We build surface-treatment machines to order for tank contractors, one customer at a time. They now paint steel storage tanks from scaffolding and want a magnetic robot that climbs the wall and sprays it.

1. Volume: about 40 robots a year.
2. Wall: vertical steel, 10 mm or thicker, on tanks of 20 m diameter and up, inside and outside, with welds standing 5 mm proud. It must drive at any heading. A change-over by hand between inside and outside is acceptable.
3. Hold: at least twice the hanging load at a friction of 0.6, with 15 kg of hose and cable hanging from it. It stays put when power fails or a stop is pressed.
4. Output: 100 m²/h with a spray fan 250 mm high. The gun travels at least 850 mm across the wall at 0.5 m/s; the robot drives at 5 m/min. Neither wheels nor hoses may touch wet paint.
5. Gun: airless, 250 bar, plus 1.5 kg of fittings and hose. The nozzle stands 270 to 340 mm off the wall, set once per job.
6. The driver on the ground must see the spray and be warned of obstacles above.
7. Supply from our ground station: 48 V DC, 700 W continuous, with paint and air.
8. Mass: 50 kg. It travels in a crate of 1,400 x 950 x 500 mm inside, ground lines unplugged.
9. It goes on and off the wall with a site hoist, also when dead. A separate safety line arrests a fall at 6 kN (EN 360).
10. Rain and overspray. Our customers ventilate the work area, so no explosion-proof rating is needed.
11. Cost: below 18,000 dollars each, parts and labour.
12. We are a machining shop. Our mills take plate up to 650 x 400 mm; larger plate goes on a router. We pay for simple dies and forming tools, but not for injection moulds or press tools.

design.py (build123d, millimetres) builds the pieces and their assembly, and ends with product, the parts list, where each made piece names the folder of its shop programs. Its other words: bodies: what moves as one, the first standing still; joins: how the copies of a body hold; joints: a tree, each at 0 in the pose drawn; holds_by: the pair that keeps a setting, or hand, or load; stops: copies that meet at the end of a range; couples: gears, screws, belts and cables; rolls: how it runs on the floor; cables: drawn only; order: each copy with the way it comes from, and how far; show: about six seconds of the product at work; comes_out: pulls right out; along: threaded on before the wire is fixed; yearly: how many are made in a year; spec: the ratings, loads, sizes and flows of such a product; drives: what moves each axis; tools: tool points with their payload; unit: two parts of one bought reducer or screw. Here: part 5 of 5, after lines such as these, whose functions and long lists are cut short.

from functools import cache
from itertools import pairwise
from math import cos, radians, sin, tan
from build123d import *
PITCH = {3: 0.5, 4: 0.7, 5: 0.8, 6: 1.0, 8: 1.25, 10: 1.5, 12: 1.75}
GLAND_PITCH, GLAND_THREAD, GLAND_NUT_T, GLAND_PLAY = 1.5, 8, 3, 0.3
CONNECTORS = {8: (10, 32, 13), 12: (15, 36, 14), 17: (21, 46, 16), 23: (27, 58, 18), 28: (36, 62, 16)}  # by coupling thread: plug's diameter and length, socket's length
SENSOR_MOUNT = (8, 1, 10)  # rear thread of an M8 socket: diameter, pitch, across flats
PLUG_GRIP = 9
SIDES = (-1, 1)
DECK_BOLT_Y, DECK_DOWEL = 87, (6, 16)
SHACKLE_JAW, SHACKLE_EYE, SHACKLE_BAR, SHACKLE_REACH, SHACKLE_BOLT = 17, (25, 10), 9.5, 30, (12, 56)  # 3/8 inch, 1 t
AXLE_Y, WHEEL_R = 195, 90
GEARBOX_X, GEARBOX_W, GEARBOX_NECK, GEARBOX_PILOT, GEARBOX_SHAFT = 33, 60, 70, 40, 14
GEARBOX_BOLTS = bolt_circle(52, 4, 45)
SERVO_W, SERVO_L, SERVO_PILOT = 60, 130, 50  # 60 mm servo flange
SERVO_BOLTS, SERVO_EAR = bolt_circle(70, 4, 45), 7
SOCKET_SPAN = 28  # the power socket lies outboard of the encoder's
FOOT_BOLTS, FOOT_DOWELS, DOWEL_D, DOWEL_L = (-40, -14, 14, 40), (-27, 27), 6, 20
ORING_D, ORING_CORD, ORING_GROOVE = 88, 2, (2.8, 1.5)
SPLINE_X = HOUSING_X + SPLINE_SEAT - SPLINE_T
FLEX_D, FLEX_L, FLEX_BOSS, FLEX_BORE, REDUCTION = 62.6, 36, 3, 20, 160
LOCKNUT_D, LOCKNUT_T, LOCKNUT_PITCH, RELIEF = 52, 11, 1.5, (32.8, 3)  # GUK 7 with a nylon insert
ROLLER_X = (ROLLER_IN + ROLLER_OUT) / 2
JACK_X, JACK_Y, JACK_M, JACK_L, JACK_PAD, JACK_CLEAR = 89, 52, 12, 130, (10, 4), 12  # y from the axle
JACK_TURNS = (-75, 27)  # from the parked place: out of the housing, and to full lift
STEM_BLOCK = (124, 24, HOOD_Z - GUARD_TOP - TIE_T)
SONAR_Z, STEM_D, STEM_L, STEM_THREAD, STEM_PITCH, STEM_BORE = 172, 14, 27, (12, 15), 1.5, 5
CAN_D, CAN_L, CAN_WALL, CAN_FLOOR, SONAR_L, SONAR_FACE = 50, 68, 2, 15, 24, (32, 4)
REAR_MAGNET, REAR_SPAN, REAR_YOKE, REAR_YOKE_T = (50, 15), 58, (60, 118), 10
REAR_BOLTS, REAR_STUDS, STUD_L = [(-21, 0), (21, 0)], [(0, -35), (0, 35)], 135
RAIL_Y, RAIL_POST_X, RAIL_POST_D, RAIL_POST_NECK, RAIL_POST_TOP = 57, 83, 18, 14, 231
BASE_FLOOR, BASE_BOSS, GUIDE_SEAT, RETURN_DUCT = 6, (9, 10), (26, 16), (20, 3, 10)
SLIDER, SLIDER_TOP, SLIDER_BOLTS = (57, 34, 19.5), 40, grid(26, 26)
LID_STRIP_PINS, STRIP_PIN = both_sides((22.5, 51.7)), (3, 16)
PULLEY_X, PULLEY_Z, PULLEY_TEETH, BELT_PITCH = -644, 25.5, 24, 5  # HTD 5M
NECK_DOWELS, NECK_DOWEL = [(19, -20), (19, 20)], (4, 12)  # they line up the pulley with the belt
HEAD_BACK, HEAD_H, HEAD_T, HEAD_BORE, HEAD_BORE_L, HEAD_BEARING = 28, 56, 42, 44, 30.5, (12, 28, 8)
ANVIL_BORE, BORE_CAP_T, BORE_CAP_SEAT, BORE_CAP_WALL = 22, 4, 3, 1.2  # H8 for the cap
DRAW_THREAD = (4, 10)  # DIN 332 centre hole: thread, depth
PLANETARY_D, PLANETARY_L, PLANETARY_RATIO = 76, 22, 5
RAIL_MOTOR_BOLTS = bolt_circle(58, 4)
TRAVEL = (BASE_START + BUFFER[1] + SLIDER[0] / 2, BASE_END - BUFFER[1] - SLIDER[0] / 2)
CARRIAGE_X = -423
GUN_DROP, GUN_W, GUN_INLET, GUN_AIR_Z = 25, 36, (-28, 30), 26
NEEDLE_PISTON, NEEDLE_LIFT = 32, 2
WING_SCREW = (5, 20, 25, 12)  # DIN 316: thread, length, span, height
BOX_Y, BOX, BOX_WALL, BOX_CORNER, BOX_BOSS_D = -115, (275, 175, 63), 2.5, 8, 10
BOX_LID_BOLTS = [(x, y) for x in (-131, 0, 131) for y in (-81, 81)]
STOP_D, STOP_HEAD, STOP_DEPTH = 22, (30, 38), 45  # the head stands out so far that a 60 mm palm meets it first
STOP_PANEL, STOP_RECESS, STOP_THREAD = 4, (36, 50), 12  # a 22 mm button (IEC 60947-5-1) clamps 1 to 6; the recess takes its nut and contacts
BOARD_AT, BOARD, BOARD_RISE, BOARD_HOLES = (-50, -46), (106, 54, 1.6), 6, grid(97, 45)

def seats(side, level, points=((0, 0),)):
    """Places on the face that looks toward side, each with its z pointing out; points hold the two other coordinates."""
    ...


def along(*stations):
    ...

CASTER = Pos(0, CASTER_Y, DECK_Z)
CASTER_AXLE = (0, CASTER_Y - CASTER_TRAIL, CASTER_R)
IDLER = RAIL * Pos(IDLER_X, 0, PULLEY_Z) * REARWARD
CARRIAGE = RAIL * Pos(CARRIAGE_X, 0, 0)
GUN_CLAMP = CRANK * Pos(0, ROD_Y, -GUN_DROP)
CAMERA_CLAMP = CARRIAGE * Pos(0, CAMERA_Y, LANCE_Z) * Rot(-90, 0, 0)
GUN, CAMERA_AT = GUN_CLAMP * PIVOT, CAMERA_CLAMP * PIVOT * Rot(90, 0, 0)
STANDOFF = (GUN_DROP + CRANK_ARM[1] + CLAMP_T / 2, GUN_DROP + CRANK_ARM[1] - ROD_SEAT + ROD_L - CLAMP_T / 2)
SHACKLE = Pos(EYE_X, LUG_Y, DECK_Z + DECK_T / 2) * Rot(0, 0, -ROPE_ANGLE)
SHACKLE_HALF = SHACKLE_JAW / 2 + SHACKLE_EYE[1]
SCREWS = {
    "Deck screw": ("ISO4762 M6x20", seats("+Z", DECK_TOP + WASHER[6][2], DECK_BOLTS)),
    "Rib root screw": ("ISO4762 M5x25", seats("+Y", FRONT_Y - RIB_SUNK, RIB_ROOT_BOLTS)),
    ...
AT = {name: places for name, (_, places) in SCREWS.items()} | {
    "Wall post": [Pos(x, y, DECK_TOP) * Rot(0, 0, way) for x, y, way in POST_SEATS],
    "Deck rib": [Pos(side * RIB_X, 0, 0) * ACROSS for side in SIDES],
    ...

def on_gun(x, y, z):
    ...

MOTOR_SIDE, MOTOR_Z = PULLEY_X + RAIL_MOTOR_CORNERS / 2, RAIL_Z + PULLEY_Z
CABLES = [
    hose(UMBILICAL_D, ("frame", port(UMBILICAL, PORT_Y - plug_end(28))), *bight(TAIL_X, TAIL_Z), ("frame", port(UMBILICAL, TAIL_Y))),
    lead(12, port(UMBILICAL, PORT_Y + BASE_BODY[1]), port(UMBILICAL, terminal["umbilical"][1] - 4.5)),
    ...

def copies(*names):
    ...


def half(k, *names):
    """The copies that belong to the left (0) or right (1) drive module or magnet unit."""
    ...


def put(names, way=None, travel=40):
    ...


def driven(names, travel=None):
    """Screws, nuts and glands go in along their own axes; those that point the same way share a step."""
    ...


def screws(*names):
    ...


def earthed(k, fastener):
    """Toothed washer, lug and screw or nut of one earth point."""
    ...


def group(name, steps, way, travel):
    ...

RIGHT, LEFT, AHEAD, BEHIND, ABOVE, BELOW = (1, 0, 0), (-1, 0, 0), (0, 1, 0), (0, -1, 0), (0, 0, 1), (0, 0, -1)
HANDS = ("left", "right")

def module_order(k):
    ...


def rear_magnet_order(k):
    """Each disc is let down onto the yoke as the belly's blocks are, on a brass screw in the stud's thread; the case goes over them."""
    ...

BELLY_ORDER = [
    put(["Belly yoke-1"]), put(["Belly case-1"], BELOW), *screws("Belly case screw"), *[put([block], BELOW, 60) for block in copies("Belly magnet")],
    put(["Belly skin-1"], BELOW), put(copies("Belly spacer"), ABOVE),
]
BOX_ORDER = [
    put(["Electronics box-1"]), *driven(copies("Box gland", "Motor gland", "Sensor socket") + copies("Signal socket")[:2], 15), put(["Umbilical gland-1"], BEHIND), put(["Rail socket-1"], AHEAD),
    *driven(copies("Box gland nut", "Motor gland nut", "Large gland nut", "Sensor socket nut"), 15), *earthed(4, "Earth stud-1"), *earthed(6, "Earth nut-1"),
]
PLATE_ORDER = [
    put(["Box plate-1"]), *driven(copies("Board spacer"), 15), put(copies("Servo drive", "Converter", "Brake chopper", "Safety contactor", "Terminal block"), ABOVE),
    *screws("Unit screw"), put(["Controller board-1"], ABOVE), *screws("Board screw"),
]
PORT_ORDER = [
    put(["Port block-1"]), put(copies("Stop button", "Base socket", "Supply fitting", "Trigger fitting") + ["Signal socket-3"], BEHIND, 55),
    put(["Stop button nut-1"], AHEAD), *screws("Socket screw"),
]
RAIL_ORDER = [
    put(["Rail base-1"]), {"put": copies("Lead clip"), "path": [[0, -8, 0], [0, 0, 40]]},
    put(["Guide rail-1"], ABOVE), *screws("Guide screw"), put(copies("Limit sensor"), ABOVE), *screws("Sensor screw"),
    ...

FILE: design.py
LANCE_ORDER = [
    put(["Lance-1"]), put(["Hose clip-1"], BEHIND, 110), put(["Swivel clamp-2"], AHEAD, 60), put(["Lance crank-1"], AHEAD), *screws("Crank screw"), put(["Gun rod-1"], ABOVE), *screws("Rod screw"),
    put(["Swivel clamp-1"], ABOVE, 130), put(["Stop washer-1"], ABOVE), *screws("Stop screw"), put(copies("Clamp screw"), RIGHT),
    put(["Spray gun-1", "Gun needle-1", "Camera-1"], LEFT), put(copies("Pivot washer"), RIGHT), *screws("Pivot screw"), put(["Tip guard-1"], BELOW),
]
SONAR_ORDER = [
    put(["Tie plate-1"]), put(["Hook eye-1"], ABOVE), put(["Stem block-1"], ABOVE), *screws("Stem block screw"),
    put(["Sonar stem-1"], AHEAD), put(["Sonar can-1"], AHEAD), put(["Sonar-1"], AHEAD), put(["Signal socket-4"], BEHIND),
]
ORDER = [
    put(["Cross beam-1"]), put(copies("Deck dowel"), ABOVE), put(copies("Deck rib"), BEHIND), *screws("Rib root screw"), put(copies("Cross rib"), ABOVE), *screws("Rib joint screw"),
    *group("deck", [put(["Deck-1"]), put(copies("Caster stud", "Eye bush") + ["Hook eye-2"], ABOVE)], ABOVE, 40), put(copies("Deck washer"), ABOVE),
    *screws("Deck screw", "Rib top screw"),
    put(["Front panel-1"], ABOVE), put(copies("Panel washer"), ABOVE), *screws("Panel foot screw"),
    put(copies("Wall post", "Rail post"), ABOVE), *screws("Post screw", "Rail post screw"),
    *group("left drive", module_order(0), AHEAD, 180), *group("right drive", module_order(1), AHEAD, 180), *screws("Module screw"),
    *group("guard", [put(["Axle guard-1"]), *driven(copies("Guard nut"), 10)], AHEAD, 150), *screws("Guard screw"), put(copies("Jack screw"), ABOVE, JACK_L + 5),
    *group("sonar head", SONAR_ORDER, ABOVE, 40), *screws("Tie screw"), put(["Signal plug-4"], BEHIND, 15), put(["Panel grommet-1"], AHEAD, 15),
    put(copies("Caster plate", "Caster fork", "Caster wheel"), BELOW), *driven(copies("Caster washer"), 18), *driven(copies("Caster nut"), 15),
    *group("box", BOX_ORDER, ABOVE, 100), *group("box plate", PLATE_ORDER, ABOVE, 70), *driven(copies("Box screw"), 65),
    put(["Gun valve-1", "Braking resistor-1"], ABOVE), *screws("Valve screw", "Resistor screw"), *[step for k in range(3) for step in earthed(k, f"Earth screw-{k + 1}")],
    *group("ports", PORT_ORDER, ABOVE, 80), *screws("Port screw"),
    *group("belly magnet", BELLY_ORDER, BELOW, 40), *screws("Belly screw"),
    *group("left rear magnet", rear_magnet_order(0), BELOW, 40), *group("right rear magnet", rear_magnet_order(1), BELOW, 40), put(copies("Stud nut")[8:], ABOVE),
    put(["Cheek-1"], LEFT), put(["Cheek-2"], RIGHT), *screws("Cheek screw"),
    *group("hood", [put(["Hood-1"]), *driven(copies("Hood nut"), 10)], ABOVE, 40), *screws("Panel screw", "Hood screw"), put(["Hood strip-1"], ABOVE), *screws("Strip screw"),
    *group("side wall", [put(["Side wall-1"]), *earthed(5, "Earth stud-2"), *earthed(7, "Earth nut-2")], ABOVE, 100), *screws("Wall screw"),
    {"put": ["Hoop-1"], "path": [[0, 0, 2], [0, -560, 0]]}, put(copies("Hoop spacer"), BELOW), *screws("Hoop end screw", "Hoop screw"),
    *group("front cover", [put(["Front cover-1"]), put(["Grommet-1"], ABOVE)], ABOVE, 40), *driven(copies("Cover screw")[4:]),
    put(copies("Rail foot"), ABOVE), *screws("Heel screw"), put(["Rail beam-1"], ABOVE), *screws("Beam screw", "Foot screw"),
    *group("rail", RAIL_ORDER, ABOVE, 40), *driven(copies("Base screw"), 35), put(["Duct bush-1"], LEFT, 25),
    *group("lance", LANCE_ORDER, AHEAD, 80), *screws("Pinch screw"),
    {"put": copies("Rail plug", "Sensor plug") + copies("Signal plug")[:2], "path": [[0, 10, 0], [0, 0, 22], [0, -50, 45]]},
    put(["Box gasket-1"], ABOVE, 10), put(["Box lid-1"], ABOVE, 10), *screws("Box lid screw"),
    {"group": "cover", "steps": [put(["Cover-1"]), put(["Hatch ring-1"], BELOW), put(["Hatch-1"], ABOVE), *screws("Hatch screw")]},
    {"put": ["@cover"], "path": [[0, -60, 0], [0, 0, 40]]}, *driven(copies("Cover screw")[:4]),
    put(["Base plug-1", "Signal plug-3"], BEHIND), *group("hose post", [put(["Hose post-1"]), *driven(["Hose clamp-2"], 15)], BEHIND, 60), *screws("Hose post screw"),
    put(["Rope eye-1"], RIGHT, 60), put(["Shackle bolt-1"], ABOVE, 60), put(["Eye nut-1"], BELOW),
]

# The 42CrMo4 pieces are cut from bar that is bought quenched and tempered.
AL, AL_SHEET, AL_PROFILE, STAINLESS = "aluminium 6061-T6", "aluminium 5052-H32", "aluminium 6063-T6", "stainless steel 304"
MILD, FREE_STAINLESS = "mild steel S235", "stainless steel 303"
BRIGHT, GREY, BLACK, BLUE = "aluminium", "#6f6e68 anodised aluminium", "#151515 anodised aluminium", "#16222f anodised aluminium"
ORANGE, RED, WHITE = "#c8552a paint", "#b5472e paint", "#e4e4e2 plastic"


def made(material, finish, *threads):
    return {"material": material, "finish": finish} | ({"threads": list(threads)} if threads else {})


def bought(name, finish, material=None, grams=None, threads=None):
    return {key: value for key, value in dict(bought=name, finish=finish, material=material, grams=grams, threads=threads).items() if value}


def thread(m, start, end, male=False, pitch=None):
    return {"male": male, "d": m, "pitch": pitch or PITCH[m], "from": list(start), "to": list(end)}


def threads(m, places, depth, male=False, pitch=None):
    return [thread(m, place.position, (place * Pos(0, 0, -depth)).position, male, pitch) for place in places]


def coupling_nut(m):
    return [thread(m, (0, 0, 0), (0, 0, PLUG_GRIP), pitch=1)]


def gland_thread(m, pitch=GLAND_PITCH):
    return [thread(m, (0, 0, 0), (0, 0, -GLAND_THREAD), True, pitch)]


def socket_threads(m, *mount):
    return threads(m, along(CONNECTORS[m][2]), PLUG_GRIP, True, 1) + gland_thread(*mount)


def gland_nut(m):
    return bought(f"gland locknut M{m} x 1.5", "nickel", "brass", threads=[thread(m, (0, 0, 0), (0, 0, GLAND_NUT_T), pitch=GLAND_PITCH)])


MADE = {
    "Deck": made(AL, BLACK),
    "Cross beam": made(AL, BLACK),
    "Deck rib": made(AL, BLACK),
    "Cross rib": made(AL, BLACK),
    "Eye bush": made(FREE_STAINLESS, "stainless steel"),
    "Hook eye": made(FREE_STAINLESS, "stainless steel"),
    "Hose post": made(AL, BLACK),
    "Side wall": made(AL_SHEET, BLACK),
    "Front panel": made(AL_SHEET, ORANGE),
    "Wall post": made(AL, BRIGHT),
    "Cover": made("ASA", WHITE),
    "Front cover": made("ASA", WHITE),
    "Hatch": made("ASA", WHITE),
    "Hatch ring": made(AL, BLACK),
    "Hood": made(AL_SHEET, ORANGE),
    "Hood strip": made(AL, RED),
    "Cheek": made(AL, BRIGHT),
    "Hoop": made(AL, BRIGHT),
    "Hoop spacer": made(AL, BRIGHT),
    "Drive housing": made(AL, BLUE),
    "Housing lid": made(AL, BLUE),
    "Drive shaft": made("alloy steel 42CrMo4", "blackened steel"),
    "Spindle": made("alloy steel 42CrMo4", "blackened steel"),
    "Wheel hub": made(AL, BLACK),
    "Tyre": made("rubber NBR", "black rubber"),
    "Drum": made(AL, BLACK),
    "Bearing spacer": made(AL, BRIGHT),
    "Seal cover": made(AL, BLACK),
    "Drive flange": made("steel C45", "zinc steel"),
    "Hub cap": made(AL, GREY),
    "Magnet hanger": made(AL, BRIGHT),
    "Magnet yoke": made(MILD, "zinc steel"),
    "Separator": made(AL, BRIGHT),
    "Axle guard": made(AL_SHEET, BLUE),
    "Tie plate": made(AL, BLUE),
    "Stem block": made(AL, BRIGHT, thread(STEM_THREAD[0], (0, 0, 0), (0, 0, STEM_BLOCK[1]), pitch=STEM_PITCH)),
    "Sonar stem": made(FREE_STAINLESS, "stainless steel", thread(STEM_THREAD[0], (0, 0, -3), (0, 0, -STEM_THREAD[1]), True, STEM_PITCH), thread(STEM_THREAD[0], (0, 0, STEM_L + 3), (0, 0, STEM_L + STEM_THREAD[1]), True, STEM_PITCH)),
    "Sonar can": made(AL, "polished aluminium", thread(STEM_THREAD[0], (0, 0, 0), (0, 0, CAN_FLOOR), pitch=STEM_PITCH)),
    "Belly yoke": made(MILD, "zinc steel"),
    "Belly case": made(AL, BLACK),
    "Belly skin": made(AL_SHEET, BLACK),
    "Rear magnet case": made(AL, BLACK),
    "Rear yoke": made(MILD, "zinc steel", *threads(10, seats("+Z", REAR_YOKE_T, REAR_STUDS), REAR_YOKE_T)),
    "Box plate": made(AL, BRIGHT),
    "Controller board": made("FR4", "green"),
    "Port block": made(AL, BLACK),
    "Rail post": made(AL, BRIGHT),
    "Rail foot": made(AL, GREY),
    "Rail beam": made(AL_PROFILE, BRIGHT),
    "Rail base": made(AL_PROFILE, BRIGHT),
    "Rail cover strip": made(AL_PROFILE, BRIGHT),
    "Drive plate": made(AL, BRIGHT),
    "Neck": made(AL, BRIGHT),
    "Pulley block": made(AL, BRIGHT),
    "Idler block": made(AL, BRIGHT),
    "Idler axle": made(FREE_STAINLESS, "stainless steel"),
    "End plate": made(AL, BRIGHT),
    "Saddle": made(AL, BRIGHT),
    "Belt clamp": made(AL, BRIGHT),
    "Bridge": made(AL, BRIGHT),
    "Lance": made("alloy steel 42CrMo4", "chrome"),
    "Lance crank": made(AL, BRIGHT),
    "Gun rod": made(FREE_STAINLESS, "stainless steel"),
    "Swivel clamp": made(AL, BRIGHT),
}
SERVO = "brushless servo motor 48 V 400 W, 60 mm flange, 1.27 N m, with 1.3 N m spring brake and absolute encoder, IP65"
GEARBOX = "right-angle spiral bevel gearbox, 60 mm frame, 1:1"
REDUCER = "high-torque strain wave reducer set with Oldham hub, size 25, 160:1, 87 N m"
RAIL_SERVO = "brushless servo motor 48 V 200 W, 54 mm frame, 0.64 N m, with 0.3 N m spring brake and encoder, IP65"
PLANETARY = "flat planetary gearbox, 76 mm, 5:1"
SWIVEL_CASTER = "stainless swivel castor, 100 mm polyurethane wheel, 140 high, 250 kg"
SPRAY_GUN = "automatic airless spray gun 25 MPa, opened by air and shut by its spring"
ANGULAR = "sealed angular contact bearing 7007 2RZ, 35 x 62 x 14"
HIGH_TENSILE = ("Gearbox screw", "Wave screw", "Spline screw", "Flexspline screw", "Spindle screw", "Yoke screw", "Hanger screw", "Guide screw", "Sensor dog")
BOUGHT = {
    "Servo stator": bought(SERVO, "black paint", "aluminium", 1250,
                           [t for m, side in ((23, 1), (12, -1)) for t in threads(m, seats("-Z", -SERVO_L - CONNECTORS[m][2], [(side * SOCKET_SPAN / 2, 0)]), PLUG_GRIP, True, 1)]),
    "Servo rotor": bought(SERVO, "steel", "steel", 370),
    "Servo plug": bought("keyed M23 motor plug, six poles, 28 A", "nickel", "zinc", 80, coupling_nut(23)),
    "Encoder plug": bought("keyed M12 plug, eight poles", "black plastic", "PA6", 15, coupling_nut(12)),
    "Rail plug": bought("keyed M17 motor plug, four poles of 20 A and two for the brake", "nickel", "zinc", 45, coupling_nut(17)),
    "Rail socket": bought("M17 panel socket, four poles of 20 A and two for the brake", "nickel", "zinc", 25, socket_threads(17, 20)),
    "Signal plug": bought("coded M12 plug", "black plastic", "PA6", 15, coupling_nut(12)),
    "Signal socket": bought("coded M12 panel socket", "nickel", "brass", 12, socket_threads(12, 12)),
    "Sensor plug": bought("keyed M8 plug, three poles, moulded on the sensor's lead", "black plastic", "TPU", 5, coupling_nut(8)),
    "Sensor socket": bought("keyed M8 panel socket, three poles", "nickel", "brass", 6, socket_threads(8, *SENSOR_MOUNT[:2])),
    "Sensor socket nut": bought("locknut M8 x 1 of the panel socket", "nickel", "brass", threads=[thread(SENSOR_MOUNT[0], (0, 0, 0), (0, 0, GLAND_NUT_T), pitch=SENSOR_MOUNT[1])]),
    "Base plug": bought("keyed M28 hybrid plug, IP67, three poles of 40 A and eight for signals", "black plastic", "PA6", 90, coupling_nut(28)),
    "Base socket": bought("M28 hybrid flange socket, IP67, three poles of 40 A and eight for signals", "black plastic", "PA6", 45,
                          threads(28, along(CONNECTORS[28][2]), PLUG_GRIP, True, 1)),
    "Gearbox case": bought(GEARBOX, "aluminium", "aluminium", 650,
                           threads(5, seats("+Z", GEARBOX_W / 2, GEARBOX_BOLTS), 7.8) + threads(5, seats("-X", -GEARBOX_NECK, SERVO_BOLTS), 12)),
    "Gearbox input": bought(GEARBOX, "steel", "steel", 170),
    "Gearbox output": bought(GEARBOX, "steel", "steel", 120, threads(5, along(SPLINE_X + 12.5 - GEARBOX_X), 12)),
    "Wave generator": bought(REDUCER, "steel", "steel", 180),
    "Circular spline": bought(REDUCER, "steel", "steel", 180),
    "Flexspline": bought(REDUCER, "steel", "steel", 60),
    "Wave washer": bought("mudguard washer 5.3 x 20", "steel", "steel"),
    "Housing O-ring": {"bought": f"ORING {ORING_D}x{ORING_CORD}", "material": "rubber NBR"},
    "Module dowel": {"bought": f"ISO2338 {DOWEL_D}x{DOWEL_L}"},
    "Shaft bearing inner": {"bought": "BEARING 6804"},
    "Shaft bearing outer": {"bought": "BEARING 6804"},
    "Bearing spring": bought("wave spring for a 32 mm bearing bore, free height 3.2, 50 N at 2", "steel", "spring steel", 1),
    "Wheel bearing inner": bought(ANGULAR, "steel", "steel", 55),
    "Wheel bearing outer": bought(ANGULAR, "steel", "steel", 100),
    "Locknut": bought("bearing locknut GUK 7 with nylon insert, M35 x 1.5", "zinc steel", "steel", 70, [thread(35, (0, 0, 0), (0, 0, LOCKNUT_T), pitch=LOCKNUT_PITCH)]),
    "Jack screw": bought("socket thrust screw M12 x 130 with acetal pad and nylon patch", "stainless steel", STAINLESS, 95,
                         [thread(JACK_M, (0, 0, 0), (0, 0, JACK_PAD[1] - JACK_L), True)]),
    "Lip seal": bought("shaft seal 45 x 55 x 7", "brown rubber", "rubber FKM", 9),
    "Drive magnet": bought("neodymium arc magnet N52, 96 x 37 x 30, epoxy coated", "black paint", "neodymium", 660),
    "Belly magnet": bought("neodymium block magnet N52, 60 x 50 x 20, epoxy coated", "black paint", "neodymium", 450),
    "Belly spacer": bought("spacer ring 6.4 x 12 x 1", "stainless steel", STAINLESS),
    "Rear magnet": bought("neodymium disc magnet N52, 50 x 15, epoxy coated", "black paint", "neodymium", 221),
    "Caster plate": bought(SWIVEL_CASTER, "stainless steel", STAINLESS, 420),
    "Caster fork": bought(SWIVEL_CASTER, "stainless steel", STAINLESS, 480),
    "Caster wheel": bought(SWIVEL_CASTER, "dark grey plastic", "polyurethane", 380),
    "Sonar": bought("ultrasonic distance sensor 24 V, 2 m, IP67", "black plastic", "PBT", 55),
    "Rope eye": bought("forged D shackle 3/8 inch, working load 1 t", "zinc steel", "steel", 95),
    "Shackle bolt": bought("shackle bolt M12 x 56 with a plain shank, class 8.8", "zinc steel", "steel", 62,
                           [thread(12, (0, 0, 1 - 2 * SHACKLE_HALF), (0, 0, -SHACKLE_BOLT[1]), True)]),
    "Hose clamp": bought("rubber-lined hose clamp 12 mm with an M5 stud", "stainless steel", STAINLESS, 9, [thread(5, (0, 0, 0), (0, 0, -5), True)]),
    "Hose clip": bought("twin hose clip 12 and 12 mm", "light grey plastic", "PA6", 2),
    "Clamp screw": bought("wing screw DIN 316 M5 x 20", "blackened steel", "steel", 9, [thread(WING_SCREW[0], (0, 0, 0), (0, 0, -WING_SCREW[1]), True)]),
    "Electronics box": bought("die-cast aluminium box 275 x 175, IP66, supplied drilled", "aluminium", "aluminium", threads=threads(4, seats("+Z", BOX[2], BOX_LID_BOLTS), 10)),
    "Box lid": bought("lid of the die-cast box 275 x 175", "aluminium", "aluminium"),
    "Box gasket": bought("gasket of the die-cast box 275 x 175", "black rubber", "rubber NBR"),
    "Grommet": bought("open grommet for a 35 mm hole", "black rubber", "rubber EPDM"),
    "Panel grommet": bought("split grommet for an 18 mm hole and a 4 mm cable", "black rubber", "rubber EPDM"),
    "Servo drive": bought("servo drive 48 V, 8 A rated, 20 A peak, CANopen, with brake output, safe torque off and safe brake control", "black paint", "aluminium", 130),
    "Converter": bought("DC-DC converter 48 V to 24 V 60 W", "aluminium", "aluminium", 70),
    "Safety contactor": bought("safety contactor 48 V DC 30 A, 24 V coil, with an auxiliary make contact", "yellow plastic", "PA6 V0", 110),

    "Terminal block": bought("pluggable terminal block 32 A for 6 mm2, with 25 A and 3 A fuses and an earth terminal", "green plastic", "PA6 V0", 55),
    "Brake chopper": bought("brake chopper for a 48 V bus, switches at 54 V, 8 A", "black paint", "aluminium", 50),
    "Braking resistor": bought("aluminium-housed braking resistor 10 ohm 100 W with thermal switch", "gold", "aluminium", 115),
    "Earth lug": bought("crimp ring terminal M4 for 4 mm2", "tin", "copper"),
    "Contact washer": bought("toothed contact washer DIN 6798 M4", "stainless steel", STAINLESS),
    "Earth nut": {"bought": "ISO4032 M4"},
    "Board spacer": bought("hexagon spacer M3 x 6, male-female", "brass", "brass", threads=[thread(3, (0, 0, 0), (0, 0, -4), True), thread(3, (0, 0, BOARD_RISE), (0, 0, 0.5))]),
    "Gun valve": bought("3/2 solenoid air valve 24 V 3 W with push-in ports", "aluminium", "aluminium", 150),
    "Stop button": bought("emergency stop button 22 mm with a 30 mm mushroom, two break contacts, IP65, for panels of 1 to 6 mm", "#b3372c plastic", "PA6", 45,
                          [thread(STOP_D, (0, 0, 0), (0, 0, -STOP_THREAD), True, 1)]),
    "Stop button nut": bought("ring nut M22 x 1", "black plastic", "PA6", threads=[thread(STOP_D, (0, 0, 0), (0, 0, 5), pitch=1)]),
    "Supply fitting": bought("push-in bulkhead union 6 mm, M12 x 1.5", "nickel", "brass", threads=[thread(12, (0, 0, 0), (0, 0, -10), True, GLAND_PITCH)]),
    "Trigger fitting": bought("push-in bulkhead union 4 mm, M12 x 1.5", "black plastic", "PBT", threads=[thread(12, (0, 0, 0), (0, 0, -10), True, GLAND_PITCH)]),
    "Box gland": {"bought": "GLAND M12"},
    "Motor gland": {"bought": "GLAND M16"},
    "Umbilical gland": bought("cable gland M20 x 1.5", "black plastic", "PA6", threads=gland_thread(20)),
    "Box gland nut": gland_nut(12),
    "Motor gland nut": gland_nut(16),
    "Large gland nut": gland_nut(20),
    "Guide rail": bought("profile guide rail, size 15, 1050 long", "steel", "steel", 1310),
    "Guide block": bought("ball guide block, size 15", "steel", "steel", 150, threads(4, seats("+Z", SLIDER_TOP - GUIDE_SEAT[1], SLIDER_BOLTS), 6)),
    "Belt": bought("open timing belt HTD 5M, 15 wide, steel cord", "black rubber", "rubber", 150),
    "Drive pulley": bought("timing pulley HTD 5M, 24 teeth, keyed bore 12", "aluminium", "aluminium"),
    "Idler pulley": bought("toothed idler HTD 5M, 24 teeth, bored for two 6900 bearings", "aluminium", "aluminium"),
    "Pulley bearing inner": {"bought": "BEARING 6001"},
    "Pulley bearing outer": {"bought": "BEARING 6001"},
    "Bore cap": bought(f"rubber-covered end cap {ANVIL_BORE} x {BORE_CAP_T}", "black rubber", "rubber NBR", 3),
    "Idler bearing inner": {"bought": "BEARING 6900"},
    "Idler bearing outer": {"bought": "BEARING 6900"},
    "Idler shim": bought("shim ring 10 x 13 x 1", "steel", "steel"),
    "Planetary case": bought(PLANETARY, "aluminium", "aluminium", 260),
    "Planetary output": bought(PLANETARY, "steel", "steel", 130, threads(DRAW_THREAD[0], seats("-Z", -HEAD_BORE_L - HEAD_BEARING[2]), DRAW_THREAD[1])),
    "Planetary sun": bought(PLANETARY, "steel", "steel", 8),
    "Rail motor stator": bought(RAIL_SERVO, "#6b5d4c paint", "aluminium", 770, threads(4, seats("-Z", 0, RAIL_MOTOR_BOLTS), 10)),
    "Rail motor rotor": bought(RAIL_SERVO, "steel", "steel", 210),
    "Limit sensor": bought("inductive proximity sensor 24 V, 8 mm block", "orange plastic", "PBT", 8),
    "Lead clip": bought("self-adhesive clip 13 x 13 for a 2.5 mm cable", "black plastic", "PA6"),
    "Buffer": bought("rubber buffer 10 x 15 with M4 stud", "black rubber", "rubber NR", 3, [thread(4, (0, 0, 0), (0, 0, -6), True)]),
    "Strip pin": {"bought": f"ISO2338 {STRIP_PIN[0]}x{STRIP_PIN[1]}"},
    "Neck dowel": {"bought": f"ISO2338 {NECK_DOWEL[0]}x{NECK_DOWEL[1]}"},
    "Deck dowel": {"bought": f"ISO2338 {DECK_DOWEL[0]}x{DECK_DOWEL[1]}"},
    "Deck washer": {"bought": "ISO7089 M6"},
    "Panel washer": {"bought": "ISO7089 M4"},
    "Stop washer": bought("wide washer ISO 7093 M6", "stainless steel", STAINLESS),
    "Pivot washer": {"bought": "DIN137 M5"},
    "Duct bush": bought("split push-in square cable bush 14 mm", "black plastic", "PA6"),
    "Gun needle": bought(SPRAY_GUN, "stainless steel", "stainless steel 316", 20),
    "Spray gun": bought(SPRAY_GUN, "#6c6f70 steel", "stainless steel 316", 480,
                        [*threads(5, seats("+X", 0), 10), thread(22, (-GUN_W / 2, 0, -14), (-GUN_W / 2, 0, -26), True, 1.8)]),
    "Tip guard": bought("tip guard with reversible carbide tip, 7/8-14", "black plastic", "acetal (POM)", 45, [thread(22, (0, 0, 0), (0, 0, -10), pitch=1.8)]),
    "Camera": bought("sealed miniature camera 12 V 2 W", "dark grey paint", "aluminium", 45, threads(5, seats("+X", 0), 10)),
    "Hood nut": {"bought": "CLINCH M4"},
    "Guard nut": {"bought": "CLINCH M5"},
    "Caster stud": {"bought": "STUD M6x25"},
    "Caster washer": bought("heavy washer DIN 7349 M6, 6.4 x 17 x 3", "stainless steel", STAINLESS),
    "Caster nut": {"bought": "ISO7040 M6"},
    "Stud nut": {"bought": "ISO4032 M10"},
    "Eye nut": {"bought": "ISO7040 M12"},
} | {name: {"bought": standard, "finish": "blackened steel" if name in HIGH_TENSILE else "stainless steel"} for name, (standard, _) in SCREWS.items()}
# The blackened screws are class 12.9 and the others A4-80. Cover, hatch, clamp and pivot screws have a nylon patch, the rest are set in
# thread locker, and the faces of spindle and gearbox and the box's floor lie on sealant; none of this is listed


def pairs(first, second, join):
    return [[a, b, join] for a, b in zip(copies(first), copies(second))]


def hinge(name, on_body, at, axis, **more):
    return {"name": name, "type": "hinge", "on": on_body, "moves": name, "at": list(at), "axis": list(axis)} | more


ROLLER_PIECES = ("Wheel hub", "Tyre", "Drum", "Drum screw", "Seal cover", "Seal cover screw", "Lip seal", "Drive flange", "Flange screw", "Hub cap", "Cap screw",
                 "Drive shaft", "Flexspline", "Flexspline screw", "Shaft bearing inner", "Wheel bearing outer")
STROKE = [end - CARRIAGE_X for end in TRAVEL]
FEED = BELT_PITCH * PULLEY_TEETH / 360  # mm of travel for a degree of the pulley

product = {
    "name": "Magnetic wall-climbing tank coating robot",
    "yearly": 40,
    "pieces": {name: {"folder": name.lower().replace(" ", "_")} | piece for name, piece in MADE.items()} | BOUGHT,
    "bodies": {
        "frame": ["Deck-1"],
        **{f"{hand} roller": half(k, *ROLLER_PIECES) for k, hand in enumerate(HANDS)},
        **{f"{hand} wave": half(k, "Wave generator", "Wave washer", "Wave screw", "Gearbox output") for k, hand in enumerate(HANDS)},
        **{f"{hand} rotor": half(k, "Servo rotor", "Gearbox input") for k, hand in enumerate(HANDS)},
        **{f"{hand} jack": half(k, "Jack screw") for k, hand in enumerate(HANDS)},
        "shackle": ["Rope eye-1", "Shackle bolt-1", "Eye nut-1"],
        "caster swivel": ["Caster fork-1"],
        "caster wheel": ["Caster wheel-1"],
        "pulley": copies("Drive pulley", "Planetary output", "Pulley bearing inner"),
        "rail rotor": copies("Rail motor rotor", "Planetary sun"),
        "idler": copies("Idler pulley", "Idler bearing outer"),
        "carriage": copies("Guide block", "Saddle", "Saddle screw", "Sensor dog", "Belt clamp", "Belt screw", "Bridge", "Bridge screw", "Pinch screw",
                           "Lance", "Lance crank", "Crank screw", "Gun rod", "Rod screw", "Stop washer", "Stop screw", "Hose clip") + ["Hose clamp-1"],
        "stand-off": ["Swivel clamp-1", "Clamp screw-1", "Pivot washer-1"],
        "needle": ["Gun needle-1"],
        "gun": ["Spray gun-1", "Tip guard-1", "Pivot screw-1"],
        "camera pan": ["Swivel clamp-2", "Clamp screw-2", "Pivot washer-2"],
        "camera": ["Camera-1", "Pivot screw-2"],
    },
    "joins": [
        *pairs("Tyre", "Wheel hub", "overmould"),
        *pairs("Wheel bearing outer", "Wheel hub", "press"),
        *pairs("Shaft bearing inner", "Drive shaft", "press"),
        *pairs("Lip seal", "Seal cover", "press"),
        *pairs("Servo rotor", "Gearbox input", "press"),  # keyed, and gripped by the gearbox's own clamping hub
        *[[copy, f"{host}-{k + 1}", join] for name, host, join in (("Module dowel", "Drive housing", "press"), ("Drive magnet", "Magnet yoke", "glue"),
          ("Separator", "Magnet yoke", "glue"), ("Rear magnet", "Rear yoke", "glue")) for k in range(2) for copy in half(k, name)],
        *[[copy, host, "press"] for name, host in (("Hood nut", "Hood-1"), ("Guard nut", "Axle guard-1"), ("Caster stud", "Deck-1"), ("Duct bush", "Rail beam-1"), ("Strip pin", "Drive plate-1"),
          ("Deck dowel", "Cross beam-1"), ("Neck dowel", "Neck-1"), ("Eye bush", "Deck-1"), ("Idler bearing outer", "Idler pulley-1"), ("Pulley bearing outer", "Pulley block-1"),
          ("Pulley bearing inner", "Planetary output-1"), ("Planetary sun", "Rail motor rotor-1")) for copy in copies(name)],
        *[[magnet, "Belly yoke-1", "glue"] for magnet in copies("Belly magnet")],
        *[[clip, "Rail base-1", "glue"] for clip in copies("Lead clip")],
        ["Belly skin-1", "Belly case-1", "glue"],
        ["Hook eye-1", "Tie plate-1", "press"],
        ["Hook eye-2", "Deck-1", "press"],
        ["Bore cap-1", "Pulley block-1", "press"],
        ["Sensor dog-1", "Saddle-1", "glue"],  # thread locker, once its gap is set
        ["Hatch ring-1", "Cover-1", "glue"],
        ["Sonar-1", "Sonar can-1", "glue"],
        ["Lance-1", "Bridge-1", "clamp"],
        ["Hose clip-1", "Lance-1", "clamp"],
    ],
    "joints": [
        *[hinge(f"{hand} {part}", "frame", (side * x, AXLE_Y, WHEEL_R), axis) for side, hand in zip(SIDES, HANDS)
          for part, x, axis in (("roller", ROLLER_X, LEFT), ("wave", GEARBOX_X, LEFT), ("rotor", GEARBOX_X, AHEAD))],
        *[{"name": f"{hand} jack", "type": "screw", "on": "frame", "moves": f"{hand} jack", "at": list(place.position), "axis": list(BELOW), "pitch": PITCH[JACK_M],
           "range": [360 * turns for turns in JACK_TURNS], "comes_out": True} for hand, place in zip(HANDS, AT["Jack screw"])],
        hinge("shackle", "frame", SHACKLE.position, ABOVE, slack=True),
        hinge("caster swivel", "frame", CASTER.position, ABOVE),
        hinge("caster wheel", "caster swivel", CASTER_AXLE, LEFT),
        {"name": "carriage", "type": "slide", "on": "frame", "moves": "carriage", "at": list((CARRIAGE * Pos(0, 0, PULLEY_Z)).position), "axis": list(RIGHT), "range": STROKE},
        hinge("pulley", "frame", (PULLEY_X, RAIL_Y, MOTOR_Z), AHEAD),
        hinge("rail rotor", "frame", (PULLEY_X, RAIL_Y, MOTOR_Z), AHEAD),
        hinge("idler", "frame", IDLER.position, AHEAD),
        {"name": "stand-off", "type": "slide", "on": "carriage", "moves": "stand-off", "at": list(GUN_CLAMP.position), "axis": list(ABOVE), "range": list(STANDOFF),
         "holds_by": ["Swivel clamp-1", "Gun rod-1"]},
        # Gun and camera have no stops, but their hoses let them go about 30 degrees each way, not all round
        # Their pivot screws are tightened solid for work; slackened, the wave washers keep a drag.
        hinge("gun", "stand-off", GUN.position, RIGHT, holds_by=["Spray gun-1", "Swivel clamp-1"]),
        # The trigger air lifts the needle against the gun's own spring, which is left undrawn
        {"name": "needle", "type": "slide", "on": "gun", "moves": "needle", "at": list(on_gun(-GUN_W / 2, 0, 0)), "axis": list(ABOVE), "range": [0, NEEDLE_LIFT],
         "holds_by": "load"},
        hinge("camera pan", "carriage", CAMERA_CLAMP.position, AHEAD, holds_by=["Swivel clamp-2", "Lance-1"]),
        hinge("camera", "camera pan", CAMERA_AT.position, RIGHT, holds_by=["Camera-1", "Swivel clamp-2"]),
    ],
    "stops": [
        {"joint": "carriage", "at": STROKE[0], "between": ["Guide block-1", "Buffer-1"]},
        {"joint": "carriage", "at": STROKE[1], "between": ["Guide block-1", "Buffer-3"]},
        {"joint": "stand-off", "at": STANDOFF[0], "between": ["Swivel clamp-1", "Lance crank-1"]},
        {"joint": "stand-off", "at": STANDOFF[1], "between": ["Swivel clamp-1", "Stop washer-1"]},
    ],
    "couples": [
        *[{"follows": f"{hand} wave", "drive": f"{hand} roller", "ratio": -REDUCTION, "between": half(k, "Wave generator", "Flexspline"), "unit": True}
          for k, hand in enumerate(HANDS)],
        *[{"follows": f"{hand} rotor", "drive": f"{hand} wave", "ratio": -SIDES[k], "between": half(k, "Gearbox input", "Gearbox output"), "unit": True}
          for k, hand in enumerate(HANDS)],
        {"follows": "pulley", "drive": "carriage", "ratio": 1 / FEED, "between": ["Drive pulley-1", "Belt clamp-1"], "belt": "Belt-1"},
        {"follows": "idler", "drive": "pulley", "between": ["Idler pulley-1", "Drive pulley-1"], "belt": "Belt-1"},
        {"follows": "rail rotor", "drive": "pulley", "ratio": PLANETARY_RATIO, "between": ["Planetary sun-1", "Planetary output-1"], "unit": True},
    ],
    # Climbing takes 35 N m at each roller, and turning on the spot 62 to 73 (88 on rough plate). The motor gives 132 through the gearing and
    # the reducer bears 87 for good; the brake holds 208. Reversing the carriage takes 30 N; its brake holds 78 N against 31 with the rail upright.
    "drives": [
        *[{"joint": f"{hand} roller", "by": half(k, "Servo stator", "Servo rotor"), "rated": 85, "peak": 120, "speed": 66, "brake": True} for k, hand in enumerate(HANDS)],
        {"joint": "carriage", "by": ["Rail motor stator-1", "Rail motor rotor-1"], "rated": 100, "peak": 300, "speed": 600, "brake": True},
    ],
    "tools": [{"on": "Tip guard-1", "at": list(on_gun(-GUN_W / 2, 0, -38)), "payload_kg": 1.5}],
    "rolls": {"along": list(AHEAD), "wheels": [["left roller", "Tyre-2"], ["right roller", "Tyre-4"], ["caster wheel", "Caster wheel-1"]]},
    "cables": CABLES,
    "order": ORDER,
    "show": [
        {"move": {"carriage": 860, "needle": NEEDLE_LIFT}, "seconds": 1.6},
        {"move": {"roll": -250, "needle": 0}, "seconds": 1.2},
        {"move": {"carriage": -60, "needle": NEEDLE_LIFT}, "seconds": 1.6},
        {"move": {"roll": -500, "needle": 0}, "seconds": 1.2},
        {"move": {"carriage": 400}, "seconds": 0.9},
    ],
    "spec": {
        "grams": 50000,
        "volts": 48,
        "watts": 700,
        "flows": [{"of": "paint", "bar": 250, "in": list(on_gun(GUN_INLET[0], GUN_INLET[1] - 1, 0)), "out": list(on_gun(-GUN_W / 2, 0, -28)),
                   "open": {"needle": NEEDLE_LIFT}, "shut": {"needle": 0}, "bore": 1}],
        "loads": [
            {"on": "Belly yoke-1", "newtons": 2700, "way": list(BELOW)},
            *[{"on": yoke, "newtons": 730, "way": list(BELOW)} for yoke in copies("Magnet yoke")],
            *[{"on": yoke, "newtons": 500, "way": list(BELOW)} for yoke in copies("Rear yoke")],
            {"on": "Rope eye-1", "newtons": 6000, "way": list(AHEAD)},  # a fall, caught by an arrester to EN 360
            {"on": "Hook eye-1", "newtons": 1500, "way": list(AHEAD)},  # the hoist line, with twice the weight of robot and hose
            {"on": "Hook eye-2", "newtons": 400, "way": list(BEHIND)},  # twice the weight of the hanging lines
            *[{"joint": f"{hand} roller", "newton_metres": 120} for hand in HANDS],
        ],
    },
}
